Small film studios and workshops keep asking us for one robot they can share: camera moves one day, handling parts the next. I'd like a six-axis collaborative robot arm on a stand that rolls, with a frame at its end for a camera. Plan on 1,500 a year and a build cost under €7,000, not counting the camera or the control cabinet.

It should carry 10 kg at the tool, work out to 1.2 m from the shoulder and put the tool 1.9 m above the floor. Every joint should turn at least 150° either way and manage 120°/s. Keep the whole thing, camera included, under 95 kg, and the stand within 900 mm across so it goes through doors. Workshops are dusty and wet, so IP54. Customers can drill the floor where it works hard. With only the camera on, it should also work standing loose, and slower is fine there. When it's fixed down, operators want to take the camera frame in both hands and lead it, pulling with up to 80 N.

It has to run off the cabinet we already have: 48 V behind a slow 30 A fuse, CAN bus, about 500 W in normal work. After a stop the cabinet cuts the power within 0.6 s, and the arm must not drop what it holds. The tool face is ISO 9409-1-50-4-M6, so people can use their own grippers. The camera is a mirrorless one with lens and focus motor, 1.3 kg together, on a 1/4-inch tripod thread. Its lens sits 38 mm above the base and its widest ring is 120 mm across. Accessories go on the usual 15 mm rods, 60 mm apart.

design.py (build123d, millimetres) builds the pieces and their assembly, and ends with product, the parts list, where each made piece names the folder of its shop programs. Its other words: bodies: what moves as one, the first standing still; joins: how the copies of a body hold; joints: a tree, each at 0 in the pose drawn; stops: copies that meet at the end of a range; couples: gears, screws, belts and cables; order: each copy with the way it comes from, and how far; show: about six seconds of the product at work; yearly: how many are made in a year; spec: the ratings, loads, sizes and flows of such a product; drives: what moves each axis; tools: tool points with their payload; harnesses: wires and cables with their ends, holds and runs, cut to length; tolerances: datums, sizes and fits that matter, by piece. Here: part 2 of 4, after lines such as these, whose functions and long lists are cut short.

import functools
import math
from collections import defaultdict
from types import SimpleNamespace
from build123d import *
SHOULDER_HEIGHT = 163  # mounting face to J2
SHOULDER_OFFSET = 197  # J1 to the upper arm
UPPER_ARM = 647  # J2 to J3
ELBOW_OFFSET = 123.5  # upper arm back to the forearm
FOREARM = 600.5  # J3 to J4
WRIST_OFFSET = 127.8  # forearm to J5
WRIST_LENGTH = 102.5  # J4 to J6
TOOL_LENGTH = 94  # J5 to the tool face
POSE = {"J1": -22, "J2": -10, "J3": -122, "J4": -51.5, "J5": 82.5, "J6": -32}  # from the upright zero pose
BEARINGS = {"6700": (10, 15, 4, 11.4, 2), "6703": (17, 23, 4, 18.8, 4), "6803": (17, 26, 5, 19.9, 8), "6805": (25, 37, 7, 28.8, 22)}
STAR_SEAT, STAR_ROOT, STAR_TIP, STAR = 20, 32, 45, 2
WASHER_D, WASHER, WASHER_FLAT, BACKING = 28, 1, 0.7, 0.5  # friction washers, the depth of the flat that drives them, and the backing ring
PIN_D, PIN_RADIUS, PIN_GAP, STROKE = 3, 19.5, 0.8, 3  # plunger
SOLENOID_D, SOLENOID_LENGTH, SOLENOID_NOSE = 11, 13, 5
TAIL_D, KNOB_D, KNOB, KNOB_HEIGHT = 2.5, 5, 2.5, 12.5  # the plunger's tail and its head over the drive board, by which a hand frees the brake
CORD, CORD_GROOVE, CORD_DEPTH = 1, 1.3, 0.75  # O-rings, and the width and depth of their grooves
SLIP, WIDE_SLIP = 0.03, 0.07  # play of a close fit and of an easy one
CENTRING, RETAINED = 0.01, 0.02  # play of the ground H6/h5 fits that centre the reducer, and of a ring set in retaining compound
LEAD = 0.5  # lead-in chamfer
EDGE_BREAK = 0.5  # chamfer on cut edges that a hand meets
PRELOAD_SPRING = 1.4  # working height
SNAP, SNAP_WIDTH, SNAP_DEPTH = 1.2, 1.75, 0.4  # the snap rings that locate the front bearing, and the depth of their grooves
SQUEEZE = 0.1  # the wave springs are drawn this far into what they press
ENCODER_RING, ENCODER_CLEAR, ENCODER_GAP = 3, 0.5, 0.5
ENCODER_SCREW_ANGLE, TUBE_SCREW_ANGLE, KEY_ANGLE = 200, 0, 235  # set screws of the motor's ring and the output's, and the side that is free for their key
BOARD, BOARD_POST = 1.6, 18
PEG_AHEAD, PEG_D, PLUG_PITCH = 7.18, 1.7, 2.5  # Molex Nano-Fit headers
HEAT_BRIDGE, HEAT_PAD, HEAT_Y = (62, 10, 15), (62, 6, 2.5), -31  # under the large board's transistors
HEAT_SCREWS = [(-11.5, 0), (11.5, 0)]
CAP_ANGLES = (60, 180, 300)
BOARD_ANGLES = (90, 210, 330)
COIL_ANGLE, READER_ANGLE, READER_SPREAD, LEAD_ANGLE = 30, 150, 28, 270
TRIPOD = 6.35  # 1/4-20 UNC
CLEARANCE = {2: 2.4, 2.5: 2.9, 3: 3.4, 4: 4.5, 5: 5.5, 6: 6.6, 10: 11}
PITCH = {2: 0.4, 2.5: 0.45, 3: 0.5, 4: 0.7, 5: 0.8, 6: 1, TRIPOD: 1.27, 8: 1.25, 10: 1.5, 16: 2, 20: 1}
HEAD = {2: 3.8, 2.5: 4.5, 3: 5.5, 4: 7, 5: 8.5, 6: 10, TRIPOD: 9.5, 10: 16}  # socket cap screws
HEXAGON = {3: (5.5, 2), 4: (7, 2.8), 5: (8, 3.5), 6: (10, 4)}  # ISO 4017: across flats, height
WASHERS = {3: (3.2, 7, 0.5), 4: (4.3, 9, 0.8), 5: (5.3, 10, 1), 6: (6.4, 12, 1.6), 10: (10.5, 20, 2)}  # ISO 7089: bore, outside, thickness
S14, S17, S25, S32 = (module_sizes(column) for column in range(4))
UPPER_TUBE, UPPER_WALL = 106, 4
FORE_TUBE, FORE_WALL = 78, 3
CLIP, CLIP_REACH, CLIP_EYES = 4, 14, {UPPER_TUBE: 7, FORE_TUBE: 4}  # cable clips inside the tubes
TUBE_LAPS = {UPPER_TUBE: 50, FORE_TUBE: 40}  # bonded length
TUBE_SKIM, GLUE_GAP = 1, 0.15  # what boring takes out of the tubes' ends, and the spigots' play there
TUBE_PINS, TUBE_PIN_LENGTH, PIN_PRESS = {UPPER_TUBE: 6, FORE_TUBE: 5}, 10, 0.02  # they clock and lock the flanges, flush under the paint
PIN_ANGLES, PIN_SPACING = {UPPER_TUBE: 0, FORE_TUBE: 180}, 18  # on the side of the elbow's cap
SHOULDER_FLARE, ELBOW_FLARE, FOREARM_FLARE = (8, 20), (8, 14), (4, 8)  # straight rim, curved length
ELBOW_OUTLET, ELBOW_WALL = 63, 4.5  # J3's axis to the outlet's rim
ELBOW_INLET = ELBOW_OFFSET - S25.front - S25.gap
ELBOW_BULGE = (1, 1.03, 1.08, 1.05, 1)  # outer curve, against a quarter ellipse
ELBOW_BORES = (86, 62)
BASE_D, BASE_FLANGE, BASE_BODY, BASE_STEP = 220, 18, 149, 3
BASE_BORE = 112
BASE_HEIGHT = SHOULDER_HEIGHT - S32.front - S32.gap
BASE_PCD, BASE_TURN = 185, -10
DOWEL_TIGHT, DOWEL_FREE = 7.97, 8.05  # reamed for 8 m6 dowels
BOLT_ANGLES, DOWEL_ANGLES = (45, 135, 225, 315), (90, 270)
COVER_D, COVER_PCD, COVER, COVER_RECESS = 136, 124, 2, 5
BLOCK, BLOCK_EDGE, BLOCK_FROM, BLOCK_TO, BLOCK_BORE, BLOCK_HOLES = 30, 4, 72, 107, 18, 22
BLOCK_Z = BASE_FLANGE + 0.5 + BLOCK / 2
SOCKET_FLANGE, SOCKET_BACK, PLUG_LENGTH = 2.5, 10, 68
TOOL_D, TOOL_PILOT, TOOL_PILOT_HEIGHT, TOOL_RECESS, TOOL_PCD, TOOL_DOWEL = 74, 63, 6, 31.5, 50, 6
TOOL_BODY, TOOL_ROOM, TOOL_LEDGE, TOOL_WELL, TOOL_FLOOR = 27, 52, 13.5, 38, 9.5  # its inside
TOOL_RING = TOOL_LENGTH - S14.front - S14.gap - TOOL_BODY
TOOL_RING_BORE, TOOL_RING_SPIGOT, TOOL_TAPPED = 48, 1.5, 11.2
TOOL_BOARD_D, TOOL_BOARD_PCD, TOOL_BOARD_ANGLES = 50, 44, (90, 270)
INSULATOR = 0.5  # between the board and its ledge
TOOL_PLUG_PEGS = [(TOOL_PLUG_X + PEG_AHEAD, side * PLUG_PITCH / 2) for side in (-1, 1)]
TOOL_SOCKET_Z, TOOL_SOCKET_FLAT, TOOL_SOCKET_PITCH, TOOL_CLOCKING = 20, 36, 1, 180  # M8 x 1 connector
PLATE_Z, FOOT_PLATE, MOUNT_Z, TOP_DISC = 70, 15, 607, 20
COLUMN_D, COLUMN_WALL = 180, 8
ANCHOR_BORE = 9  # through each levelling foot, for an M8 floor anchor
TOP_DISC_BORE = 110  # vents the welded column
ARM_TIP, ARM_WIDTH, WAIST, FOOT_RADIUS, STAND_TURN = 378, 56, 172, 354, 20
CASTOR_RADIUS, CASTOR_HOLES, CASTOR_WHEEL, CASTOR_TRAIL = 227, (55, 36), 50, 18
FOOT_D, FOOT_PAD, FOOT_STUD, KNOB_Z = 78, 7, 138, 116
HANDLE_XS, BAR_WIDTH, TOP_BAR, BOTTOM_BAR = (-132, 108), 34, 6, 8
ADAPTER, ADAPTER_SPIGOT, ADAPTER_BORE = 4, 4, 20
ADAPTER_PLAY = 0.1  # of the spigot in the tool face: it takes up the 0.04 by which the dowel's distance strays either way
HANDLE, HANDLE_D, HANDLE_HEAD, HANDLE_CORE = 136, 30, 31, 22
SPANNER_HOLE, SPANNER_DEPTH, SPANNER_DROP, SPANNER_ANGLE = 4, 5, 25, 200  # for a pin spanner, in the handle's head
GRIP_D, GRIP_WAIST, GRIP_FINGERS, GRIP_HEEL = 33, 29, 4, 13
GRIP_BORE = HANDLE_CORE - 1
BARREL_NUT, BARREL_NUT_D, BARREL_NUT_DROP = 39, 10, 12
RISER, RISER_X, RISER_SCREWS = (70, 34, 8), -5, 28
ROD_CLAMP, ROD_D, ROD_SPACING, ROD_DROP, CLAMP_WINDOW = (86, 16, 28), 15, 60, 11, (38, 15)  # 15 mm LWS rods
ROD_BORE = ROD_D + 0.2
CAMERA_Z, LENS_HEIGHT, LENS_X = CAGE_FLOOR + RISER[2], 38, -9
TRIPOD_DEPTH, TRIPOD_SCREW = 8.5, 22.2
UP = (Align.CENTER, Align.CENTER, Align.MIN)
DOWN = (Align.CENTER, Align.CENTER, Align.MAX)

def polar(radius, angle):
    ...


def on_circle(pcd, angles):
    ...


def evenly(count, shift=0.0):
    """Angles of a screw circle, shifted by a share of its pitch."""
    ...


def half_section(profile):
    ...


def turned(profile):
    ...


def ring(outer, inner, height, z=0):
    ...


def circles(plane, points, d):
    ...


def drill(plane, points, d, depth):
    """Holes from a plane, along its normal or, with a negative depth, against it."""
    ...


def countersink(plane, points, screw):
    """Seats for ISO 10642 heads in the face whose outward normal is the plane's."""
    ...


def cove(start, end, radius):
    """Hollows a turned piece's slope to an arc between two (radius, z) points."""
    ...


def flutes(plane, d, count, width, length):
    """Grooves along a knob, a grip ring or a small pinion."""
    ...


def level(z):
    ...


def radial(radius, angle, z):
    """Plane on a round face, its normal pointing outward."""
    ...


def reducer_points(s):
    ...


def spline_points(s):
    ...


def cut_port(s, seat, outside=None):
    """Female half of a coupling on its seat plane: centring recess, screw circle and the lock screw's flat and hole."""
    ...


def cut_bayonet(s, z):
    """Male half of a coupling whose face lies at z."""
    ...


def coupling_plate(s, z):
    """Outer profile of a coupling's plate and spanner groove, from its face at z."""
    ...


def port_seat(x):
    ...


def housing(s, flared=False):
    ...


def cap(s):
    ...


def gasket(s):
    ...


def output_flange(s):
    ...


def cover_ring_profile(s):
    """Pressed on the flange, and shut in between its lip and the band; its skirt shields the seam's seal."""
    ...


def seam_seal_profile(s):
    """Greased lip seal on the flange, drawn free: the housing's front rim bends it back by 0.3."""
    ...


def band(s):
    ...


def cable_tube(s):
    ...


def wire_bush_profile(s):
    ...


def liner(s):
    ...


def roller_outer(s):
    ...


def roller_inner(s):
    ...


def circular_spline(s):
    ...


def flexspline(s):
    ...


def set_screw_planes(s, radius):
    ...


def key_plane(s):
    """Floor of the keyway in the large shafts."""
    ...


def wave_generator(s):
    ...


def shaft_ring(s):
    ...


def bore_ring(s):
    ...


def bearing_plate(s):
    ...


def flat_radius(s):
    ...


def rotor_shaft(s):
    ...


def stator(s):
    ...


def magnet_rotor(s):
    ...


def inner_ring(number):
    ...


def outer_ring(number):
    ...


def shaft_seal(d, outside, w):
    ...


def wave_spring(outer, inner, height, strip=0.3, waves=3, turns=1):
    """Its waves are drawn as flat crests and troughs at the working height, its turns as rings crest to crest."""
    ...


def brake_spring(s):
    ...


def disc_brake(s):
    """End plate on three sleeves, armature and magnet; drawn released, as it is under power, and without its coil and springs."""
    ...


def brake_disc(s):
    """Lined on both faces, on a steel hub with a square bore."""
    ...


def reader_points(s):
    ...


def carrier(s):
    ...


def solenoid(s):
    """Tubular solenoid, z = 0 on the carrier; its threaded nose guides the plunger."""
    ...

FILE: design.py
def plunger(s):
    """Drawn pulled in, as it is under power. Its tail stands through the drive board: with the cap off, a pull on the head frees the joint."""
    tip, neck, top = s.brake_z + WASHER + STAR + PIN_GAP - s.deck_z, SOLENOID_LENGTH + 1, BOARD_POST + BOARD + KNOB_HEIGHT
    return turned([(0, tip), (PIN_D, tip, 0.3), (PIN_D, 5), (PIN_D + 2.8, 5), (PIN_D + 2.8, 9), (PIN_D, 9), (PIN_D, neck), (TAIL_D, neck),
                   (TAIL_D, top - KNOB), (KNOB_D, top - KNOB), (KNOB_D, top, LEAD), (0, top)])


def encoder_screw_plane(radius, angle):
    return radial(radius, angle, ENCODER_RING / 2)


def encoder_ring(s, bore, angle):
    """Magnet ring on a steel hub. Its gap to the reader is set with a gauge, and its set screw holds it there."""
    with BuildPart() as hub:
        revolve(half_section([(bore, 0, 0.3), (s.encoder_d, 0), (s.encoder_d, ENCODER_RING), (bore, ENCODER_RING)]), Axis.Z)
        drill(encoder_screw_plane(0, angle), [(0, 0)], 2, s.encoder_d)
    return hub.part


def encoder_bridge(s):
    """Stands on the reader's two sleeves, and holds the cable tube's bearing."""
    with BuildPart() as bridge:
        with BuildSketch():
            Circle(s.bridge_bore / 2 + 3)
            with Locations(reader_points(s)):
                Circle(3.5)
            make_hull()
        extrude(amount=s.bridge)
        drill(Plane.XY, [(0, 0)], s.bridge_bore + RETAINED, s.bridge)
        chamfer(bridge.faces().sort_by(Axis.Z)[0].inner_wires()[0].edges(), 0.3)
        drill(Plane.XY, reader_points(s), CLEARANCE[2.5], s.bridge)
    return bridge.part


def encoder_reader(s):
    """Board between the two magnet rings, with a sensor on each side, on two steel sleeves."""
    with BuildPart() as reader:
        with BuildSketch(level(s.reader_z - s.deck_z)):
            Circle(s.encoder_d / 2)
            for p in reader_points(s):
                SlotCenterPoint((p[0] / 2, p[1] / 2), p, 6)
            Polygon((0, 0), *reader_points(s), align=None)
            Circle(s.tube_d / 2 + 1, mode=Mode.SUBTRACT)
        extrude(amount=BOARD)
        extrude(circles(Plane.XY, reader_points(s), 5), s.bridge_z - s.deck_z)
        drill(Plane.XY, reader_points(s), CLEARANCE[2.5], s.bridge_z - s.deck_z)
    return reader.part


def board_notches(s):
    """Angle, root radius and width of the notches for standoffs and wires."""
    r = s.board_d / 2
    return [*((a, s.post_pcd / 2 - 4, 8) for a in CAP_ANGLES), (0, r - 0.65 * s.way, s.way), (LEAD_ANGLE, r - 0.5 * s.way, s.way),
            (READER_ANGLE, r - 5, 8), (COIL_ANGLE, r - 3, 5)]


def drive_board(s, pegs=True):
    with BuildPart() as board:
        with BuildSketch():
            Circle(s.board_d / 2)
            Circle(s.board_hole / 2, mode=Mode.SUBTRACT)
            for angle, root, width in board_notches(s):
                SlotCenterPoint(polar(root + width / 2 + 5, angle), polar(root + width / 2, angle), width, mode=Mode.SUBTRACT)
        extrude(amount=BOARD)
        drill(Plane.XY, on_circle(s.board_pcd, BOARD_ANGLES), 2.7, BOARD)
        if s.family == "small":
            drill(Plane.XY, [polar(PIN_RADIUS, COIL_ANGLE)], KNOB_D + 1, BOARD)
        if pegs and s.family == "small":
            drill(Plane.XY, [(side * PLUG_PITCH, s.motor_y - PEG_AHEAD) for side in (-1, 1)], PEG_D, BOARD)
    return board.part


def make_heat_bridge():
    """Leads the transistors' heat into the carrier, and so into the housing."""
    with BuildPart() as bridge:
        Box(*HEAT_BRIDGE, align=UP)
        drill(Plane.XY, HEAT_SCREWS, CLEARANCE[3], HEAT_BRIDGE[2])
        countersink(level(HEAT_BRIDGE[2]), HEAT_SCREWS, 3)
    return bridge.part


def make_heat_pad():
    with BuildPart() as pad:
        Box(*HEAT_PAD, align=UP)
    return pad.part


def grommet(s):
    bore, hole = s.wire_hole, s.board_hole
    return turned([(bore, -1.2, LEAD), (hole + 2, -1.2, LEAD), (hole + 2, 0), (hole, 0), (hole, BOARD), (hole + 2, BOARD),
                   (hole + 2, BOARD + 1.2, LEAD), (bore, BOARD + 1.2, LEAD)])


# Links

def tube_start(s, flare):
    """From a tube flange's face to the end of its tube."""
    return s.recess + s.band + sum(flare)


def flange_rim(s, flare):
    """Profile of a tube flange's straight rim. The shoulder's flare meets it all but square, so there its edges are broken."""
    low = s.recess + s.band
    high, inset = low + flare[0], s.neck - 2 * EDGE_BREAK
    if s is S32:
        return [(inset, low), (s.neck, low + EDGE_BREAK), (s.neck, high - EDGE_BREAK), (inset, high)]
    return [(s.neck, low), (s.neck, high)]


def tube_flange_profile(s, tube, wall, flare):
    """Coupling plate, rim, flare down to the tube, and the spigot that is bonded into it."""
    rim, end = s.recess + s.band, tube_start(s, flare)
    spigot, tip = tube - 2 * wall + TUBE_SKIM - GLUE_GAP, end + TUBE_LAPS[tube]
    bore = min(tube - 2 * wall - 14, s.groove_d - 8)
    return [(bore, 0, 1), *coupling_plate(s, 0), (s.spigot_d - WIDE_SLIP, rim), *flange_rim(s, flare), (tube, end),
            (spigot, end), (spigot, tip, 1), (bore, tip, 1)]


def pin_planes(tube, z):
    """Where the two cross pins of a lap enter, either side of its middle; they lie parallel to the joints at the link's ends."""
    return [radial(tube / 2, PIN_ANGLES[tube], z + side * PIN_SPACING / 2) for side in (-1, 1)]


def drill_pins(tube, z):
    for plane in pin_planes(tube, z):
        drill(plane, [(0, 0)], TUBE_PINS[tube] - PIN_PRESS, -tube / 4)


def clip_seat(*sizes):
    """Where a cable clip is screwed to the spigot's end."""
    bore, z, _ = tube_flange_profile(*sizes)[-1]
    return Plane((bore / 2 + 3.5, 0, z))


def flare_arc(s, tube, flare):
    """Ends and radius of the hollow curve that runs from the rim into the tube."""
    across, start = flange_rim(s, flare)[-1]
    step = (across - tube) / 2
    return (across / 2, start), (tube / 2, tube_start(s, flare)), round(0.65 * (step**2 + flare[1] ** 2) / step)


def tube_flange(s, tube, wall, flare):
    with BuildPart() as flange:
        revolve(half_section(tube_flange_profile(s, tube, wall, flare)), Axis.Z)
        cove(*flare_arc(s, tube, flare))
        cut_bayonet(s, 0)
        drill(clip_seat(s, tube, wall, flare), [(0, 0)], 3, -8)
        drill_pins(tube, tube_start(s, flare) + TUBE_LAPS[tube] / 2)
    return flange.part


SHOULDER_FLANGE = (S32, UPPER_TUBE, UPPER_WALL, SHOULDER_FLARE)
ELBOW_FLANGE = (S25, UPPER_TUBE, UPPER_WALL, ELBOW_FLARE)
FOREARM_FLANGE = (S17, FORE_TUBE, FORE_WALL, FOREARM_FLARE)
INLET_SEAT = Plane(Pos(0, 0, ELBOW_INLET - S25.recess) * Rot(0, 0, 285))
OUTLET_SEAT = Plane(port_seat(ELBOW_OUTLET - S17.recess).location * Rot(0, 0, 180))
UPPER_TUBE_LENGTH = UPPER_ARM - S32.seat - S25.seat - tube_start(S32, SHOULDER_FLARE) - tube_start(S25, ELBOW_FLARE)
FORE_TUBE_LENGTH = FOREARM - OUTLET_SEAT.origin.X - S17.seat - 2 * tube_start(S17, FOREARM_FLARE)


def make_shoulder_tube_flange():
    return tube_flange(*SHOULDER_FLANGE)


def make_elbow_tube_flange():
    return tube_flange(*ELBOW_FLANGE)


def make_forearm_tube_flange():
    return tube_flange(*FOREARM_FLANGE)


def cable_clip(eye):
    with BuildPart() as clip:
        with BuildSketch():
            with Locations((-CLIP_REACH / 2, 0)):
                SlotCenterToCenter(CLIP_REACH, 6)
            with Locations((-CLIP_REACH, 0)):
                Circle(eye / 2 + 1.8)
                Circle(eye / 2, mode=Mode.SUBTRACT)
                Rectangle(eye + 2, 1, align=(Align.MAX, Align.CENTER), mode=Mode.SUBTRACT)
            Circle(CLEARANCE[3] / 2, mode=Mode.SUBTRACT)
        extrude(amount=CLIP)
    return clip.part


def make_cable_clip_4():
    return cable_clip(CLIP_EYES[FORE_TUBE])


def make_cable_clip_7():
    return cable_clip(CLIP_EYES[UPPER_TUBE])


def link_tube_profile(tube, wall, length):
    """Extruded tube, bored true at both ends."""
    raw, deep = tube - 2 * wall, TUBE_LAPS[tube] + 1
    bored = raw + TUBE_SKIM
    return [(bored, 0, LEAD), (tube, 0), (tube, length), (bored, length, LEAD), (bored, length - deep), (raw, length - deep), (raw, deep), (bored, deep)]


def pin_levels(tube, length):
    return TUBE_LAPS[tube] / 2, length - TUBE_LAPS[tube] / 2


def link_tube(tube, wall, length):
    with BuildPart() as link:
        revolve(half_section(link_tube_profile(tube, wall, length)), Axis.Z)
        for z in pin_levels(tube, length):
            drill_pins(tube, z)
    return link.part


def make_upper_arm_tube():
    return link_tube(UPPER_TUBE, UPPER_WALL, UPPER_TUBE_LENGTH)


def make_forearm_tube():
    return link_tube(FORE_TUBE, FORE_WALL, FORE_TUBE_LENGTH)


def elbow_sections(inset):
    """Round sections fanned through the bend, from the inlet on J3's axis (z) to the outlet on the forearm's (x)."""
    pivot, sections = Vector(ELBOW_OUTLET, 0, ELBOW_INLET), []
    for k, bulge in enumerate(ELBOW_BULGE):
        c, n = polar(1, 90 * k / (len(ELBOW_BULGE) - 1))
        outer = pivot - Vector((pivot.X + S25.neck / 2) * c, 0, (pivot.Z + S17.neck / 2) * n) * bulge
        inner = pivot - Vector((pivot.X - S25.neck / 2) * c, 0, (pivot.Z - S17.neck / 2) * n)
        across = (inner - outer).normalized()
        sections.append(circles(Plane((outer + inner) / 2, across, across.cross(Vector(0, 1, 0))), [(0, 0)], (inner - outer).length - 2 * inset))
    return sections


def elbow_room(past=0.0):
    """Cored inside of the elbow, which leaves a screw ring at each end."""
    with BuildPart() as room:
        loft(elbow_sections(ELBOW_WALL))
        for seat, s in ((INLET_SEAT, S25), (OUTLET_SEAT, S17)):
            split(bisect_by=seat.offset(-s.tapped - 3), keep=Keep.BOTTOM)
        for seat, s, bore in zip((INLET_SEAT, OUTLET_SEAT), (S25, S17), ELBOW_BORES):
            extrude(circles(seat.offset(-s.tapped - 5), [(0, 0)], bore), s.tapped + 5 + s.recess + past)
    return room.part


def elbow_skin():
    with BuildPart() as skin:
        loft(elbow_sections(0))
    return skin.part


def make_elbow():
    with BuildPart() as elbow:
        add(elbow_skin())
        add(elbow_room(1), mode=Mode.SUBTRACT)
        cut_port(S25, INLET_SEAT)
        cut_port(S17, OUTLET_SEAT)
    return elbow.part


# Base

BASE_SEAT = level(BASE_HEIGHT - S32.recess)
BLOCK_SEAT = Plane((BLOCK_FROM, 0, BLOCK_Z), x_dir=(0, 1, 0), z_dir=(1, 0, 0))
BLOCK_POINTS = [(x * BLOCK_HOLES / 2, y * BLOCK_HOLES / 2) for x, y in ((1, 1), (-1, 1), (-1, -1), (1, -1))]
BASE_PROFILE = [(COVER_D + 1, 0), (BASE_D, 0, LEAD), (BASE_D, BASE_FLANGE, 1), (BASE_BODY, BASE_FLANGE, BASE_STEP), (BASE_BODY, BASE_HEIGHT, LEAD),
                (S32.spigot_d, BASE_HEIGHT, LEAD), (S32.spigot_d, BASE_SEAT.origin.Z), (BASE_BORE, BASE_SEAT.origin.Z, 1),
                (BASE_BORE, COVER_RECESS), (COVER_D + 1, COVER_RECESS)]
BASE_BLEND = (BASE_BODY / 2 + BASE_STEP, BASE_FLANGE), (BASE_BODY / 2, BASE_FLANGE + BASE_STEP), BASE_STEP


def make_base():
    with BuildPart() as base:
        revolve(half_section(BASE_PROFILE), Axis.Z)
        cove(*BASE_BLEND)
        cut_port(S32, BASE_SEAT, BASE_BODY)
        drill(Plane.XY, on_circle(BASE_PCD, BOLT_ANGLES), CLEARANCE[10], BASE_FLANGE)
        drill(Plane.XY, on_circle(BASE_PCD, DOWEL_ANGLES), DOWEL_FREE, BASE_FLANGE)
        drill(level(COVER_RECESS), on_circle(COVER_PCD, BOLT_ANGLES), 3, 8)
        with Locations((BLOCK_FROM, 0, BASE_FLANGE)):  # flat for the socket block
            Box(10, BASE_BODY, BLOCK + 1, align=(Align.MIN, Align.CENTER, Align.MIN), mode=Mode.SUBTRACT)
        drill(BLOCK_SEAT, [(0, 0)], BLOCK_BORE, -20)
        drill(BLOCK_SEAT, BLOCK_POINTS, 3, -10)
    return base.part


def make_base_cover():
    with BuildPart() as cover:
        Cylinder(COVER_D / 2, COVER, align=UP)
        drill(Plane.XY, on_circle(COVER_PCD, BOLT_ANGLES), CLEARANCE[3], COVER)
    return cover.part


def make_socket_block():
    with BuildPart() as block:
        with BuildSketch():
            RectangleRounded(BLOCK, BLOCK, BLOCK_EDGE)
            Circle(BLOCK_BORE / 2, mode=Mode.SUBTRACT)
        extrude(amount=BLOCK_TO - BLOCK_FROM)
        drill(Plane.XY, BLOCK_POINTS, CLEARANCE[3], BLOCK_TO - BLOCK_FROM)
    return block.part


def make_base_socket():
    with BuildPart() as socket:
        with BuildSketch():
            RectangleRounded(BLOCK - 1, BLOCK - 1, 3)
        extrude(amount=SOCKET_FLANGE)
        Cylinder(10, 16, align=UP)
        Cylinder(BLOCK_BORE / 2 - 0.2, SOCKET_BACK, align=DOWN)
        drill(Plane.XY, BLOCK_POINTS, CLEARANCE[3], SOCKET_FLANGE)
    return socket.part


def make_arm_plug():
    with BuildPart() as plug:
        revolve(half_section([(20, 6), (26, 6, 1), (26, 24, 1), (22, 24), (19, 44), (23, 44, 1), (23, 57, 1), (17, 57), (17, PLUG_LENGTH, 2),
                              (0, PLUG_LENGTH), (0, 16), (20, 16)]), Axis.Z)
        for z, height, radius, sides in ((10, 11, 14.5, 12), (46, 9, 13.5, 6)):  # coupling nut and gland nut
            with BuildSketch(level(z)):
                RegularPolygon(radius, sides)
            extrude(amount=height)
        with Locations((0, 0, 62)):  # cable clamp
            Box(24, 7, 6)
        extrude(circles(Plane.XZ.offset(3.5), [(side * 10, 62) for side in (-1, 1)], 4.5), 2)  # heads of its screws
        with Locations([(side * 10, -5.5, 62) for side in (-1, 1)]):
            Box(0.7, 2, 5, mode=Mode.SUBTRACT)
        drill(Plane.XY, [(0, 0)], 20, 16)
    return plug.part


# Tool unit

TOOL_PROFILE = [(0, TOOL_PILOT_HEIGHT), (TOOL_RECESS, TOOL_PILOT_HEIGHT), (TOOL_RECESS, 0, LEAD), (TOOL_PILOT - SLIP, 0, LEAD),
                (TOOL_PILOT - SLIP, TOOL_PILOT_HEIGHT), (TOOL_D, TOOL_PILOT_HEIGHT, 1.5), (TOOL_D, TOOL_BODY, 0.3), (TOOL_ROOM, TOOL_BODY, LEAD),
                (TOOL_ROOM, TOOL_LEDGE), (TOOL_WELL, TOOL_LEDGE), (TOOL_WELL, TOOL_FLOOR), (0, TOOL_FLOOR)]
TOOL_RING_SEAT = TOOL_RING - S14.recess
TOOL_RING_PROFILE = [(TOOL_RING_BORE, -TOOL_RING_SPIGOT), (TOOL_ROOM - WIDE_SLIP, -TOOL_RING_SPIGOT, 0.3), (TOOL_ROOM - WIDE_SLIP, 0), (TOOL_D, 0, 0.3),
                     (TOOL_D, TOOL_RING, 0.3), (S14.spigot_d, TOOL_RING, LEAD), (S14.spigot_d, TOOL_RING_SEAT), (TOOL_RING_BORE, TOOL_RING_SEAT, LEAD)]
TOOL_RING_POINTS = on_circle(S14.coupling_pcd, evenly(S14.coupling_n, 0.5))
TOOL_DOWEL_POINTS = on_circle(TOOL_PCD, [180])
TOOL_SOCKET_SEAT = radial(TOOL_SOCKET_FLAT, 0, TOOL_SOCKET_Z)


def make_tool_flange():
    with BuildPart() as flange:
        revolve(half_section(TOOL_PROFILE), Axis.Z)
        drill(Plane.XY, on_circle(TOOL_PCD, BOLT_ANGLES), 6, TOOL_TAPPED)
        drill(Plane.XY, TOOL_DOWEL_POINTS, TOOL_DOWEL, 8)
        drill(level(TOOL_BODY), TOOL_RING_POINTS, 3, -7.5)
        drill(level(TOOL_LEDGE), on_circle(TOOL_BOARD_PCD, TOOL_BOARD_ANGLES), 2.5, -6.5)
        drill(TOOL_SOCKET_SEAT, [(0, 0)], 10.5, 2)
        drill(TOOL_SOCKET_SEAT, [(0, 0)], 8, -12)
    return flange.part


def make_tool_ring():
    with BuildPart() as collar:
        revolve(half_section(TOOL_RING_PROFILE), Axis.Z)
        cut_port(S14, level(TOOL_RING_SEAT), TOOL_D)
        drill(Plane.XY, TOOL_RING_POINTS, CLEARANCE[3], TOOL_RING_SEAT)
        countersink(level(TOOL_RING_SEAT), TOOL_RING_POINTS, 3)
    return collar.part


def make_tool_board(pegs=True):
    with BuildPart() as board:
        Cylinder(TOOL_BOARD_D / 2, BOARD, align=UP)
        drill(Plane.XY, on_circle(TOOL_BOARD_PCD, TOOL_BOARD_ANGLES), 2.7, BOARD)
        if pegs:
            drill(Plane.XY, TOOL_PLUG_PEGS, PEG_D, BOARD)
    return board.part


def make_tool_insulator():
    with BuildPart() as film:
        add(ring(TOOL_ROOM - 1, TOOL_WELL - 1, INSULATOR))
        drill(Plane.XY, on_circle(TOOL_BOARD_PCD, TOOL_BOARD_ANGLES), CLEARANCE[2.5], INSULATOR)
    return film.part


def make_tool_socket():
    """M8 eight-pin socket under its knurled dust cap."""
    with BuildPart() as socket:
        revolve(half_section([(0, -8), (8, -8, LEAD), (8, 0), (10, 0), (10, 2), (8, 2), (8, 4), (12, 4, LEAD), (12, 14, 1), (0, 14)]), Axis.Z)
        drill(level(4), on_circle(12.6, evenly(16, 0.5)), 1.2, 10)
    return socket.part


# Pedestal

FOOT_POINTS = on_circle(2 * FOOT_RADIUS, evenly(4))
CASTOR_POINTS = [(x * CASTOR_HOLES[0] / 2, y * CASTOR_HOLES[1] / 2) for x in (-1, 1) for y in (-1, 1)]
CASTOR_PLACES = [Rot(0, 0, a) * Pos(CASTOR_RADIUS, 0) for a in evenly(4)]
CASTOR_SCREWS = [tuple((place * Pos(*p)).position)[:2] for place in CASTOR_PLACES for p in CASTOR_POINTS]
COLUMN = MOUNT_Z - TOP_DISC - PLATE_Z - FOOT_PLATE
TOP_DISC_PROFILE = [(TOP_DISC_BORE, 0, EDGE_BREAK), (BASE_D, 0, EDGE_BREAK), (BASE_D, TOP_DISC, EDGE_BREAK), (TOP_DISC_BORE, TOP_DISC, EDGE_BREAK)]


def foot_outline():
    with BuildSketch() as plan:
        with BuildLine():
            for a in evenly(4):
                left, right, following = (Vector(p).rotate(Axis.Z, a) for p in ((ARM_TIP, -ARM_WIDTH / 2), (ARM_TIP, ARM_WIDTH / 2), (ARM_WIDTH / 2, ARM_TIP)))
                Line(left, right)
                ThreePointArc(right, polar(WAIST, a + 45), following)
        make_face()
        fillet(plan.vertices(), 6)
    return plan.sketch


def make_foot_plate():
    with BuildPart() as plate:
        extrude(foot_outline(), FOOT_PLATE)
        chamfer(plate.faces().filter_by(Plane.XY).edges(), EDGE_BREAK)
        drill(Plane.XY, FOOT_POINTS, 16, FOOT_PLATE)
        drill(Plane.XY, CASTOR_SCREWS, 6, FOOT_PLATE)
        chamfer(plate.faces().sort_by(Axis.Z)[-1].inner_wires().edges(), EDGE_BREAK)
    return plate.part


def make_column():
    return ring(COLUMN_D, COLUMN_D - 2 * COLUMN_WALL, COLUMN)


def make_top_disc():
    with BuildPart() as disc:
        revolve(half_section(TOP_DISC_PROFILE), Axis.Z)
        drill(Plane.XY, on_circle(BASE_PCD, BOLT_ANGLES), 10, TOP_DISC)
        drill(Plane.XY, on_circle(BASE_PCD, DOWEL_ANGLES), DOWEL_TIGHT, TOP_DISC)
    return disc.part


def make_castor_plate():
    with BuildPart() as plate:
        with BuildSketch():
            RectangleRounded(CASTOR_HOLES[0] + 15, CASTOR_HOLES[1] + 15, 5)
        extrude(amount=-2)
        Cylinder(19, 7, align=DOWN)
        drill(Plane.XY, CASTOR_POINTS, CLEARANCE[6], -2)
    return plate.part


CASTOR_AXLE = (CASTOR_TRAIL, CASTOR_WHEEL / 2 - PLATE_Z)


def make_castor_fork():
    x, z = CASTOR_AXLE
    with BuildPart() as fork:
        with BuildSketch(Plane.XZ):
            Polygon((-13, -12), (x - 7, z - 3), (x + 7, z), (14, -12), align=None)
            with Locations(CASTOR_AXLE):
                Circle(8)
        extrude(amount=13.5, both=True)
        Box(100, 23, 200, mode=Mode.SUBTRACT)
        with Locations((0, 0, -7)):
            Cylinder(20, 6, align=DOWN)
        extrude(circles(Plane.XZ, [CASTOR_AXLE], 6), 19, both=True)
        for side in (-1, 1):  # axle nuts
            extrude(Plane((x, side * 13.5, z), z_dir=(0, side, 0)) * hexagon(10), 4)
    return fork.part


def make_castor_wheel():
    return turned([(6.1, -11), (14, -11), (16, -7), (34, -7), (36, -10), (CASTOR_WHEEL, -10, 3), (CASTOR_WHEEL, 10, 3), (36, 10), (34, 7), (16, 7), (14, 11), (6.1, 11)])

def make_levelling_foot():
    """Bolt-through type: a floor anchor passes up its stud, and the nut on the stud's end draws the foot itself onto the floor."""
    with BuildPart() as foot:
        revolve(half_section([(0, FOOT_PAD), (FOOT_D - 2, FOOT_PAD), (FOOT_D - 2, 13), (34, 34), (16, 34), (16, FOOT_STUD, 1), (0, FOOT_STUD)]), Axis.Z)
        with BuildSketch(level(34)):
            RegularPolygon(17, 6)
        extrude(amount=14)
        drill(Plane.XY, [(0, 0)], ANCHOR_BORE, FOOT_STUD)
    return foot.part


def make_foot_pad():
    return turned([(ANCHOR_BORE, 0), (FOOT_D, 0, 1), (FOOT_D, FOOT_PAD, 1), (ANCHOR_BORE, FOOT_PAD)])


def make_star_knob():
    with BuildPart() as knob:
        revolve(half_section([(16, 0), (27, 0), (31, 20), (63, 24), (63, 42, 3), (0, 42), (0, FOOT_STUD - KNOB_Z), (16, FOOT_STUD - KNOB_Z)]), Axis.Z)
        drill(Plane.XY, on_circle(70, evenly(7, 0.5)), 19, 42)
    return knob.part


# Camera cage

HANDLE_POINTS = [(x, 0) for x in HANDLE_XS]
RISER_POINTS = [(x * RISER_SCREWS / 2, 0) for x in (-1, 1)]
CAMERA_SCREW = (0, 8)
CLAMP_Y = -8


ADAPTER_PROFILE = [(ADAPTER_BORE, -ADAPTER), (TOOL_PILOT, -ADAPTER, 0.3), (TOOL_PILOT, 0, 0.3), (TOOL_RECESS - ADAPTER_PLAY, 0),
                   (TOOL_RECESS - ADAPTER_PLAY, ADAPTER_SPIGOT, LEAD), (ADAPTER_BORE, ADAPTER_SPIGOT)]


def make_cage_adapter():
    with BuildPart() as adapter:
        revolve(half_section(ADAPTER_PROFILE), Axis.Z)
        drill(Plane.XY, on_circle(TOOL_PCD, BOLT_ANGLES), CLEARANCE[6], -ADAPTER)
        drill(Plane.XY, TOOL_DOWEL_POINTS, TOOL_DOWEL - PIN_PRESS, -ADAPTER)
    return adapter.part


def cage_bar_outline():
    with BuildSketch() as outline:
        with Locations((sum(HANDLE_XS) / 2, 0)):
            SlotCenterToCenter(HANDLE_XS[1] - HANDLE_XS[0], BAR_WIDTH)
    return outline.sketch


def make_top_bar():
    with BuildPart() as bar:
        with BuildSketch() as plan:
            add(cage_bar_outline())
            Circle(TOOL_PILOT / 2 + 3)
            fillet([v for v in plan.vertices() if abs(v.X) < TOOL_PILOT], 10)
        extrude(amount=TOP_BAR)
        drill(Plane.XY, HANDLE_POINTS + on_circle(TOOL_PCD, BOLT_ANGLES), CLEARANCE[6], TOP_BAR)
        countersink(level(TOP_BAR), HANDLE_POINTS, 6)
        drill(Plane.XY, TOOL_DOWEL_POINTS, TOOL_DOWEL + SLIP, TOP_BAR)
    return bar.part


BOTTOM_BAR_POINTS = [(RISER_X + x, CLAMP_Y) for x, _ in RISER_POINTS] + [(RISER_X, CAMERA_SCREW[1])]


def make_bottom_bar():
    with BuildPart() as bar:
        extrude(cage_bar_outline(), BOTTOM_BAR)
        drill(Plane.XY, HANDLE_POINTS + BOTTOM_BAR_POINTS, CLEARANCE[6], BOTTOM_BAR)
        countersink(-Plane.XY, HANDLE_POINTS, 6)
    return bar.part


HANDLE_PROFILE = [(0, 0), (HANDLE_CORE, 0, 1), (HANDLE_CORE, HANDLE - HANDLE_HEAD), (HANDLE_D, HANDLE - HANDLE_HEAD), (HANDLE_D, HANDLE, 1), (0, HANDLE)]
SPANNER_SEAT = radial(HANDLE_D / 2, SPANNER_ANGLE, HANDLE - SPANNER_DROP)


def make_handle():
    with BuildPart() as handle:
        revolve(half_section(HANDLE_PROFILE), Axis.Z)
        drill(Plane.XY, [(0, 0)], 6, 17)
        drill(level(HANDLE), [(0, 0)], CLEARANCE[6], -26)
        drill(radial(HANDLE_D / 2, 0, HANDLE - BARREL_NUT_DROP), [(0, 0)], BARREL_NUT_D, -HANDLE_D)
        drill(SPANNER_SEAT, [(0, 0)], SPANNER_HOLE, -SPANNER_DEPTH)
    return handle.part


BARREL_NUT_PROFILE = [(0, -BARREL_NUT / 2), (BARREL_NUT_D - 0.1, -BARREL_NUT / 2, 0.8), (BARREL_NUT_D - 0.1, BARREL_NUT / 2, 0.8), (0, BARREL_NUT / 2)]


def make_barrel_nut():
    with BuildPart() as nut:
        revolve(half_section(BARREL_NUT_PROFILE), Axis.Z)
        drill(radial(BARREL_NUT_D / 2, 0, 0), [(0, 0)], 6, -BARREL_NUT_D)
    return nut.part


def make_grip():
    length = HANDLE - HANDLE_HEAD
    finger, r = (length - GRIP_HEEL) / GRIP_FINGERS, GRIP_D / 2
    with BuildPart() as grip:
        add(ring(GRIP_D, GRIP_BORE, length))
        with BuildSketch(Plane.XZ):
            for k in range(GRIP_FINGERS):
                z = GRIP_HEEL + k * finger
                with BuildLine():
                    hollow = ThreePointArc((r, z), (GRIP_WAIST / 2, z + finger / 2 - 1.5), (r, z + finger - 3))
                    Line(hollow @ 1, hollow @ 0)
                make_face()
        revolve(axis=Axis.Z, mode=Mode.SUBTRACT)
    return grip.part


def make_riser():
    screws = [(x, CLAMP_Y) for x, _ in RISER_POINTS]
    with BuildPart() as riser:
        with BuildSketch():
            RectangleRounded(RISER[0], RISER[1], 4)
        extrude(amount=RISER[2])
        drill(Plane.XY, [*screws, CAMERA_SCREW], CLEARANCE[6], RISER[2])
        countersink(level(RISER[2]), screws, 6)
    return riser.part


ROD_POINTS = [(x * ROD_SPACING / 2, -ROD_DROP) for x in (-1, 1)]
WINDOW_DROP = 17


def make_rod_clamp():
    """Lies on its front face; its top edge runs along y = 0."""
    length, depth, height = ROD_CLAMP
    with BuildPart() as clamp:
        with BuildSketch():
            with Locations((0, -height / 2)):
                RectangleRounded(length, height, 3)
            with Locations((0, -WINDOW_DROP)):
                RectangleRounded(*CLAMP_WINDOW, 3.5, mode=Mode.SUBTRACT)
        extrude(amount=depth)
        drill(Plane.XY, ROD_POINTS, ROD_BORE, depth)
        chamfer(clamp.edges(Select.LAST).filter_by(GeomType.CIRCLE), LEAD)
        drill(Plane.XZ, [(x, depth / 2) for x, _ in RISER_POINTS], 6, WINDOW_DROP)
        for side in (-1, 1):
            drill(Plane.YZ.offset(side * length / 2), [(-ROD_DROP, depth / 2)], 4, -side * 10)
    return clamp.part


def make_wing_screw():
    with BuildPart() as screw:
        revolve(half_section([(0, -6), (4, -6, 0.4), (4, 0), (9, 0), (8, 8), (0, 8)]), Axis.Z)
        with BuildSketch(Plane.XZ):
            with Locations((0, 10)):
                RectangleRounded(20, 12, 3)
        extrude(amount=2, both=True)
    return screw.part


# The camera that the cage carries: z = 0 at its base, the lens looks along -y

LENS_MOUNT = Plane((LENS_X, -20, LENS_HEIGHT), x_dir=(1, 0, 0), z_dir=(0, -1, 0))


def make_camera_body():
    with BuildPart() as camera:
        with BuildSketch(Plane.XZ.offset(-24)) as front:
            Polygon((-84, 0), (44, 0), (44, 80), (20, 84), (6, 102), (-24, 102), (-36, 85), (-68, 84), (-84, 74), align=None)
            fillet(front.vertices(), 8)
        extrude(amount=40)
        fillet(camera.faces().filter_by(Axis.Y).edges(), 4)
        with BuildPart() as hand_grip:
            with Locations((-71, -22, 0.5)):
                Box(37, 48, 79, align=UP)
            fillet(hand_grip.edges().filter_by(Axis.Z), 15)
            fillet(hand_grip.faces().sort_by(Axis.Z)[-1].edges(), 12)
            fillet(hand_grip.faces().sort_by(Axis.Z)[0].edges(), 4)
        with BuildSketch(level(64)):  # seam between the grip's rubber and the top cover
            with Locations((-71, -22)):
                RectangleRounded(39, 50, 16)
                RectangleRounded(36, 47, 14.5, mode=Mode.SUBTRACT)
            split(bisect_by=Plane.XZ.offset(17))
        extrude(amount=0.6, mode=Mode.SUBTRACT)
        for dial in (Plane((-69, -24, 76)), Plane((-46, 2, 82))):
            extrude(circles(dial, [(0, 0)], 14), 6)
            flutes(dial.offset(6), 14, 20, 0.8, -2)
        shutter = Plane((-69, -39.5, 73), z_dir=(0, -1, 1))
        extrude(circles(shutter, [(0, 0)], 9), 5)
        extrude(circles(Plane.XZ.offset(16), [(-45, 73)], 6), 0.6)  # focusing lamp in its bezel
        drill(Plane.XZ.offset(16), [(-45, 73)], 4, 0.6)
        extrude(circles(LENS_MOUNT, [(0, 0)], 68), -6)
        drill(Plane.XY, [CAMERA_SCREW], TRIPOD, TRIPOD_DEPTH)
    return camera.part


def make_lens():
    with BuildPart() as lens:
        revolve(half_section([(0, 0), (70, 0), (70, 22), (82, 28), (82, 56), (85, 56), (85, 68), (120, 68, 1.5), (120, 77, 1.5), (86, 77), (86, 84), (98, 86),
                              (98, 95, 1), (88, 95), (88, 93), (80, 93), (80, 91), (72, 91), (56, 86), (56, 82), (0, 82)]), Axis.Z)
        flutes(level(31), 82, 48, 1, 22)  # zoom ring
        for d, z in ((106, 77), (93, 95), (85, 93)):  # seams between the front rings
            add(ring(d, d - 1.2, -0.6, z), mode=Mode.SUBTRACT)
    return lens.part


def make_lens_glass():
    with BuildPart() as glass:
        with BuildSketch(Plane.XZ):
            with BuildLine():
                Polyline((0, 91), (0, 82), (28, 82), (28, 85))
                RadiusArc((28, 85), (0, 91), -68.4)
            make_face()
        revolve(axis=Axis.Z)
    return glass.part


def make_focus_motor():
    """On a short rod from the hot shoe, its pinion over the lens's gear ring."""
    with BuildPart() as motor:
        with Locations((LENS_X, -25, 102)):
            Box(16, 72, 10, align=UP)
        extrude(circles(Plane.XZ.offset(56), [(-43, 106)], 15), 28)
        with BuildSketch(Plane.XZ.offset(58)):
            with Locations((0, 121)):
                RectangleRounded(80, 34, 3, rotation=-22)
            with Locations((26, 108)):
                Circle(21)
            with Locations((-31, 112)):
                SlotOverall(44, 20, rotation=22)
        extrude(amount=22)
        front = Plane.XZ.offset(80)
        knob, pinion = (Plane(front.location * Pos(*p)) for p in ((-43, 106), (26, 102, 1.5)))
        flutes(knob, 15, 12, 1, 4)
        extrude(circles(front, [(26, 108)], 38), 1.5)  # gear cover
        with BuildSketch(front.offset(1.5)):  # its window, and the display's
            with Locations((30, 120)):
                RectangleRounded(9, 8, 1, rotation=-22)
            with Locations((-22, 130)):
                RectangleRounded(22, 20, 2, rotation=-22)
        extrude(amount=-2, mode=Mode.SUBTRACT)
        extrude(circles(pinion, [(0, 0)], 25), 14.5)
        flutes(pinion, 25, 28, 1.4, 14.5)
        extrude(circles(front, [(-18, 109)], 13), 6)  # end of the hollow rod
        drill(front.offset(1), [(-18, 109)], 10.5, 5)
    return motor.part


# Standard fasteners

def hexagon(across, z=0):
    with BuildSketch(level(z)) as sketch:
        RegularPolygon(across / 2, 6, major_radius=False)
    return sketch.sketch


def shank(d, length):
    return [(0, -length), (d, -length, 0.12 * d)]


def cap_screw(d, length):
    with BuildPart() as screw:
        revolve(half_section([*shank(d, length), (d, 0), (HEAD[d], 0), (HEAD[d], d, 0.1 * d), (0, d)]), Axis.Z)
        extrude(hexagon(0.8 * d, d), -0.55 * d, mode=Mode.SUBTRACT)
    return screw.part


def make_camera_screw():
    return cap_screw(TRIPOD, TRIPOD_SCREW)


def hex_screw(d, length):
    with BuildPart() as screw:
        revolve(half_section([*shank(d, length), (d, 0), (0, 0)]), Axis.Z)
        extrude(hexagon(HEXAGON[d][0]), HEXAGON[d][1])
    return screw.part


def coupling_screw(s):
    """Hexagon screw with a captive washer, ISO 10644; z = 0 under the washer."""
    _, outside, thickness = WASHERS[s.screw]
    with BuildPart() as screw:
        revolve(half_section([*shank(s.screw, s.coupling_length - thickness), (s.screw, 0), (outside, 0), (outside, thickness), (0, thickness)]), Axis.Z)
        extrude(hexagon(HEXAGON[s.screw][0], thickness), HEXAGON[s.screw][1])
    return screw.part


def plain_washer(d):
    bore, outside, thickness = WASHERS[d]
    return ring(outside, bore, thickness)


def countersunk_screw(d, length):
    with BuildPart() as screw:
        revolve(half_section([*shank(d, length), (d, -0.62 * d), (2.24 * d, 0), (0, 0)]), Axis.Z)
        extrude(hexagon(0.66 * d), -0.44 * d, mode=Mode.SUBTRACT)
    return screw.part


def pan_screw(d, length):
    with BuildPart() as screw:
        revolve(half_section([*shank(d, length), (d, 0), (1.9 * d, 0), (1.9 * d, 0.8 * d, 0.3 * d), (0, 0.8 * d)]), Axis.Z)
        with BuildSketch(level(0.8 * d)):
            Rectangle(d, 0.25 * d)
            Rectangle(0.25 * d, d)
        extrude(amount=-0.5 * d, mode=Mode.SUBTRACT)
    return screw.part


def set_screw(d, length):
    with BuildPart() as screw:
        revolve(half_section([*shank(d, length), (d, 0), (0, 0)]), Axis.Z)
        extrude(hexagon(d / 2), -0.4 * d, mode=Mode.SUBTRACT)
    return screw.part


def standoff(d, length):
    with BuildPart() as post:
        revolve(half_section([*shank(d, 6), (d, 0), (0, 0)]), Axis.Z)
        extrude(hexagon(d + 2.5), length)
        drill(level(length), [(0, 0)], d, -8)
    return post.part


def dowel(d, length):
    return turned([(0, 0), (d, 0, LEAD), (d, length, LEAD), (0, length)])


# The pieces of the joint modules, size by size

def make_band_14():
    return band(S14)


def make_band_17():
    return band(S17)


def make_band_25():
    return band(S25)


def make_band_32():
    return band(S32)


def make_bearing_plate_14():
    return bearing_plate(S14)


def make_bearing_plate_17():
    return bearing_plate(S17)


def make_bearing_plate_25():
    return bearing_plate(S25)


def make_bearing_plate_32():
    return bearing_plate(S32)


def make_cable_tube_14():
    return cable_tube(S14)


def make_cable_tube_17():
    return cable_tube(S17)


def make_cable_tube_25():
    return cable_tube(S25)


def make_cable_tube_32():
    return cable_tube(S32)


def make_cap_14():
    return cap(S14)


def make_cap_17():
    return cap(S17)


def make_cap_25():
    return cap(S25)


def make_cap_32():
    return cap(S32)


def make_cap_gasket_14():
    return gasket(S14)


def make_cap_gasket_17():
    return gasket(S17)


def make_cap_gasket_25():
    return gasket(S25)


def make_cap_gasket_32():
    return gasket(S32)


def make_carrier_14():
    return carrier(S14)


def make_carrier_17():
    return carrier(S17)


def make_carrier_25():
    return carrier(S25)


def make_carrier_32():
    return carrier(S32)


def make_cover_ring_14():
    return turned(cover_ring_profile(S14))


def make_cover_ring_17():
    return turned(cover_ring_profile(S17))


def make_cover_ring_25():
    return turned(cover_ring_profile(S25))


def make_cover_ring_32():
    return turned(cover_ring_profile(S32))


def make_heavy_drive_board():
    return drive_board(S32)


def make_large_drive_board():
    return drive_board(S25)


def make_small_drive_board():
    return drive_board(S14)


def make_flared_housing_14():
    return housing(S14, flared=True)


def make_housing_14():
    return housing(S14)


def make_housing_17():
    return housing(S17)


def make_housing_25():
    return housing(S25)


def make_housing_32():
    return housing(S32)


def make_output_flange_14():
    return output_flange(S14)


def make_output_flange_17():
    return output_flange(S17)


def make_output_flange_25():
    return output_flange(S25)


def make_output_flange_32():
    return output_flange(S32)


def make_rotor_shaft_14():
    return rotor_shaft(S14)


def make_rotor_shaft_17():
    return rotor_shaft(S17)


def make_rotor_shaft_25():
    return rotor_shaft(S25)


def make_rotor_shaft_32():
    return rotor_shaft(S32)


def make_seam_seal_14():
    return turned(seam_seal_profile(S14))


def make_seam_seal_17():
    return turned(seam_seal_profile(S17))


def make_seam_seal_25():
    return turned(seam_seal_profile(S25))


def make_seam_seal_32():
    return turned(seam_seal_profile(S32))


def make_large_encoder_bridge():
    return encoder_bridge(S25)


def make_small_encoder_bridge():
    return encoder_bridge(S14)


def make_heavy_wire_bush():
    return turned(wire_bush_profile(S32))


def make_large_wire_bush():
    return turned(wire_bush_profile(S25))


def make_small_wire_bush():
    return turned(wire_bush_profile(S14))


def make_bearing_6700_inner():
    return inner_ring("6700")


def make_bearing_6700_outer():
    return outer_ring("6700")


def make_bearing_6703_inner():
    return inner_ring("6703")


def make_bearing_6703_outer():
    return outer_ring("6703")


def make_bearing_6803_inner():
    return inner_ring("6803")


def make_bearing_6803_outer():
    return outer_ring("6803")


def make_bearing_6805_inner():
    return inner_ring("6805")


def make_bearing_6805_outer():
    return outer_ring("6805")


def make_small_brake_plunger():
    return plunger(S14)


def make_small_brake_solenoid():
    return solenoid(S14)


def make_brake_spring_14():
    return brake_spring(S14)


def make_brake_spring_17():
    return brake_spring(S17)


def make_disc_brake_25():
    return disc_brake(S25)


def make_disc_brake_32():
    return disc_brake(S32)


def make_brake_disc_25():
    return brake_disc(S25)


def make_brake_disc_32():
    return brake_disc(S32)


def make_large_bore_ring():
    return bore_ring(S25)


def make_small_bore_ring():
    return bore_ring(S14)


def make_large_shaft_ring():
    return shaft_ring(S25)


def make_small_shaft_ring():
    return shaft_ring(S14)


def make_small_backing_ring():
    return ring(WASHER_D, STAR_SEAT + 0.1, BACKING)


def make_circular_spline_14():
    return circular_spline(S14)


def make_circular_spline_17():
    return circular_spline(S17)


def make_circular_spline_25():
    return circular_spline(S25)


def make_circular_spline_32():
    return circular_spline(S32)


def make_large_encoder_reader():
    return encoder_reader(S25)


def make_small_encoder_reader():
    return encoder_reader(S14)


def make_flexspline_14():
    return flexspline(S14)


def make_flexspline_17():
    return flexspline(S17)


def make_flexspline_25():
    return flexspline(S25)


def make_flexspline_32():
    return flexspline(S32)


def make_heavy_grommet():
    return grommet(S32)


def make_large_grommet():
    return grommet(S25)


def make_small_grommet():
    return grommet(S14)


def make_magnet_rotor_14():
    return magnet_rotor(S14)


def make_magnet_rotor_17():
    return magnet_rotor(S17)


def make_magnet_rotor_25():
    return magnet_rotor(S25)


def make_magnet_rotor_32():
    return magnet_rotor(S32)


def make_large_motor_encoder_ring():
    return encoder_ring(S25, S25.cam_seat, ENCODER_SCREW_ANGLE)


def make_small_motor_encoder_ring():
    return encoder_ring(S14, S14.cam_seat, ENCODER_SCREW_ANGLE)


def make_large_output_encoder_ring():
    return encoder_ring(S25, S25.tube_seat, TUBE_SCREW_ANGLE)


def make_small_output_encoder_ring():
    return encoder_ring(S14, S14.tube_seat, TUBE_SCREW_ANGLE)


def make_tube_liner_14():
    return liner(S14)


def make_tube_liner_17():
    return liner(S17)


def make_tube_liner_25():
    return liner(S25)


def make_tube_liner_32():
    return liner(S32)


def make_large_preload_spring():
    return wave_spring(S25.bearing_d - 0.4, S25.bearing_d - 4.6, PRELOAD_SPRING + SQUEEZE)


def make_small_preload_spring():
    return wave_spring(S14.bearing_d - 0.4, S14.bearing_d - 4.6, PRELOAD_SPRING + SQUEEZE)


def make_roller_inner_ring_14():
    return roller_inner(S14)


def make_roller_inner_ring_17():
    return roller_inner(S17)


def make_roller_inner_ring_25():
    return roller_inner(S25)


def make_roller_inner_ring_32():
    return roller_inner(S32)


def make_roller_outer_ring_14():
    return roller_outer(S14)


def make_roller_outer_ring_17():
    return roller_outer(S17)


def make_roller_outer_ring_25():
    return roller_outer(S25)


def make_roller_outer_ring_32():
    return roller_outer(S32)


def make_large_shaft_seal():
    return shaft_seal(S25.journal, S25.seal_d, S25.seal_width)


def make_large_tip_seal():
    return shaft_seal(S25.tip_d, S25.tip_seal_d, S25.seal_width)


def make_small_shaft_seal():
    return shaft_seal(S14.journal, S14.seal_d, S14.seal_width)


def make_small_tip_seal():
    return shaft_seal(S14.tip_d, S14.tip_seal_d, S14.seal_width)


def make_stator_14():
    return stator(S14)


def make_stator_17():
    return stator(S17)


def make_stator_25():
    return stator(S25)


def make_stator_32():
    return stator(S32)


def make_wave_generator_14():
    return wave_generator(S14)


def make_wave_generator_17():
    return wave_generator(S17)


def make_wave_generator_25():
    return wave_generator(S25)


def make_wave_generator_32():
    return wave_generator(S32)


# Where everything stands

def seat_of(frame, s):
    return frame * port_seat(s.seat).location


def flange_on(seat, s):
    """Frame of a module's output side whose flange lies on that seat."""
    return seat * Pos(0, 0, -s.face_z)


def point(frame, x=0, y=0, z=0):
    return [round(v, 3) for v in (frame * Pos(x, y, z)).position]


def way(frame, x=0, y=0, z=1):
    return [round(v, 6) for v in ((frame * Pos(x, y, z)).position - frame.position).normalized()]


FLIP = Rot(180, 0, 0)
NEXT_WRIST = Rot(0, -90, 0) * FLIP
STAND = Rot(0, 0, STAND_TURN) * Pos(0, 0, PLATE_Z)
BASE = Pos(0, 0, MOUNT_Z) * Rot(0, 0, BASE_TURN)
J1 = BASE * Pos(0, 0, SHOULDER_HEIGHT) * Rot(0, 0, 180 + POSE["J1"])
J2 = J1 * port_seat(SHOULDER_OFFSET).location * Rot(0, 0, POSE["J2"])
J3 = J2 * Pos(UPPER_ARM, 0, 0) * Rot(0, 0, 180)
ELBOW = J3 * Pos(0, 0, -ELBOW_OFFSET) * Rot(0, 0, 180 + POSE["J3"])
J4 = ELBOW * Pos(FOREARM, 0, 0) * Rot(0, 180, 0)
J5 = J4 * Rot(0, 0, POSE["J4"]) * Pos(0, 0, -WRIST_OFFSET) * NEXT_WRIST
J6 = J5 * Rot(0, 0, 180 + POSE["J5"]) * Pos(0, 0, -WRIST_LENGTH) * NEXT_WRIST
TOOL = J6 * Pos(0, 0, -TOOL_LENGTH) * Rot(0, 0, POSE["J6"])
TOOL_COLLAR = TOOL * Pos(0, 0, TOOL_BODY) * Rot(0, 0, TOOL_CLOCKING)
SOCKET = BASE * BLOCK_SEAT.location * Pos(0, 0, BLOCK_TO - BLOCK_FROM)
CAMERA = TOOL * Pos(RISER_X, 0, CAMERA_Z)
LINKS = ["base", "shoulder", "upper arm", "forearm", "wrist 1", "wrist 2", "tool"]

ORANGE, WHITE, BLACK = "#f07c1a paint", "#eceae2 paint", "black anodised"
BAR, CAST, STEEL, ACETAL = "aluminium 6061-T6", "aluminium A356", "mild steel S235", "acetal (POM)"
pieces, places, bodies = {}, defaultdict(list), {name: [] for name in LINKS}
joins, joints, stops, couples, drives, harnesses = [], [], [], [], [], []


def made(name, material, finish, **more):
    pieces[name] = {"folder": name.lower().replace(" ", "_"), "material": material, "finish": finish, **more}
    return name


def bought(name, what, material, finish, grams, **more):
    pieces[name] = {"bought": what, "material": material, "finish": finish, "grams": round(grams, 1), **more}
    return name


def standard(name, what, **more):
    pieces[name] = {"bought": what, **more}
    return name


def screw(kind, d, length):
    """Every screw and standoff goes in with medium threadlocker, which no join names."""
    norm = {"Cap": "ISO4762", "Hex": "ISO4017", "Countersunk": "ISO10642", "Pan": "ISO7045", "Set": "ISO4026"}[kind]
    return standard(f"{kind} screw M{d}x{length}", f"{norm} M{d}x{length}", finish="blackened steel" if kind in ("Cap", "Hex", "Set") else "zinc steel")


def thread(plane, points, d, depth, male=False, pitch=None):
    return [{"male": male, "d": d, "pitch": pitch or PITCH[d], "from": point(plane.location, *p), "to": point(plane.location, *p, depth)} for p in points]


def post(d, length):
    threads = thread(Plane.XY, [(0, 0)], d, -6, male=True) + thread(level(length), [(0, 0)], d, -8)
    return bought(f"Standoff M{d}x{length}", f"hexagon standoff M{d} x {length}, male and female", "steel", "zinc steel", 0.07 * d * length, threads=threads)


def fit(piece, body, frame, points=((0, 0),), z=0):
    """Places copies of a piece on a body, and gives their names."""
    first = len(places[piece]) + 1
    places[piece] += [frame * Pos(*p, z) for p in points]
    names = [f"{piece}-{first + k}" for k in range(len(points))]
    bodies.setdefault(body, []).extend(names)
    return names


def fit_under(piece, body, frame, points, z):
    """Screws that go in along the frame's +z."""
    return [name for p in points for name in fit(piece, body, frame * Pos(*p, z) * FLIP)]


def join(first, second, how):
    joins.extend([a, second[0], how] for a in first)


def put(names, frame, travel):
    """A step from the frame's +z side or, with a negative travel, from its -z side."""
    return {"put": names, "from": way(frame, z=travel), "travel": abs(travel)}


def group(name, first, *steps):
    return {"group": name, "steps": [{"put": first}, *steps]}


def fit_o_ring(bore, body, frame, z):
    return fit(standard(f"O-ring {bore}x{CORD}", f"ORING {bore}x{CORD}"), body, frame, z=z)


def fit_reducer(m):
    s = m.s
    unit = f"strain wave reducer, hat unit {s.size} with crossed roller bearing, 100 to 1, {s.peak} N m peak"
    part = lambda name, share, **more: bought(f"{name} {s.size}", unit, "alloy steel", "bright steel", share * s.reducer_grams, **more)
    tapped = thread(level(s.spline_z + s.spline_width), spline_points(s), s.screw, 3 * s.screw)
    hub = [t for plane in set_screw_planes(s, s.cam_seat / 2 + 4) for t in thread(plane, [(0, 0)], 4, -4)]
    m.cam = fit(part("Wave generator", 0.14, threads=hub), m.rotor, m.frame)
    m.spline = fit(part("Circular spline", 0.12), m.output, m.out_frame)
    m.reducer = (fit(part("Flexspline", 0.07), m.case, m.frame) + fit(part("Roller outer ring", 0.4), m.case, m.frame)
                 + fit(part("Roller inner ring", 0.27, threads=tapped), m.output, m.out_frame) + m.spline)
    cord = fit_o_ring(s.plate_ring, m.case, m.frame, s.plate_z + CORD_DEPTH / 2)
    screws = fit_under(screw("Cap", s.screw, s.reducer_screw), m.case, m.frame, reducer_points(s), s.race_z)
    return [put(names, m.frame, -70) for names in (cord, m.reducer, screws)]


def fit_bearing(m, number, turning, z):
    bore, outside, width, _, grams = BEARINGS[number]
    what = f"deep groove ball bearing {number}-2RS, {bore} x {outside} x {width}"
    return [fit(bought(f"Bearing {number} {part}", what, "bearing steel", "bright steel", share * grams), body, m.frame, z=z)
            for part, share, body in (("inner", 0.35, turning), ("outer", 0.65, m.case))]


def lip_seal(name, bore, outside, width):
    return bought(name, f"shaft seal {bore} x {outside} x {width}, NBR", "rubber NBR", "black rubber", 2)


def waved(name, what, grams):
    return bought(name, f"wave spring {what}", "spring steel", "blackened steel", grams, flexible=True)


def fit_motor(m):
    """Stator, and the cartridge of shaft, magnets, front bearing, plate, seal and wave generator. A sleeve through the empty seal seat presses the bearing on."""
    s, frame, kind = m.s, m.frame, m.s.family.title()
    motor = f"frameless torque motor {s.stator_d} x {s.stack}, bore {s.rotor_bore}, {s.motor_torque} N m at {s.motor_amps} A, 48 V, with 10k NTC thermistor in the winding"
    m.stator = fit(bought(f"Stator {s.size}", motor, "electrical steel", "copper", s.motor_grams[0]), m.case, frame)
    m.magnets = fit(bought(f"Magnet rotor {s.size}", motor, "steel", "nickel", s.motor_grams[1]), m.rotor, frame)
    m.shaft = fit(made(f"Rotor shaft {s.size}", "alloy steel 42CrMo4", "blackened steel"), m.rotor, frame)
    plate = fit(made(f"Bearing plate {s.size}", BAR, "aluminium"), m.case, frame)
    seal = fit(lip_seal(f"{kind} shaft seal", s.journal, s.seal_d, s.seal_width), m.case, frame, z=s.seal_z)
    inner, outer = fit_bearing(m, s.bearing, m.rotor, s.bearing_z)
    join(m.stator, m.housing, "glue")
    join(m.magnets, m.shaft, "glue")
    join(inner + m.cam, m.shaft, "press")
    join(seal, plate, "press")
    snap = lambda where, d: bought(f"{kind} {where} ring", f"{where} circlip without lugs (snap ring) {d} x {SNAP}", "spring steel", "blackened steel", d / 20, flexible=True)
    behind = fit(snap("bore", s.bearing_d), m.case, frame, z=s.bearing_end)  # this bearing takes the wave generator's thrust both ways
    ahead = fit(snap("shaft", s.journal), m.rotor, frame, z=s.bearing_z - SNAP)
    grubs = [frame * plane.location for plane in set_screw_planes(s, flat_radius(s) + 4)]
    key, keyway = bought("Parallel key", "parallel key DIN6885 A 3 x 3 x 10, steel C45", "steel C45", "bright steel", 0.7), frame * key_plane(s).location
    keyed = [put(fit(key, m.rotor, keyway), keyway, 10)] if s.family == "large" else []
    return [put(m.stator, frame, -s.barrel),
            group(f"{m.name} cartridge", m.shaft, put(m.magnets, frame, 70),
                  group(f"{m.name} plate", plate, put(inner + outer, frame, 20), put(behind, frame, 20)),
                  *(put(names, frame, -60) for names in ([f"@{m.name} plate"], ahead, seal)),
                  *keyed, put(m.cam, frame, -30), *[put(fit(screw("Set", 4, 4), m.rotor, g), g, 10) for g in grubs]),
            put([f"@{m.name} cartridge"], frame, -s.barrel)]
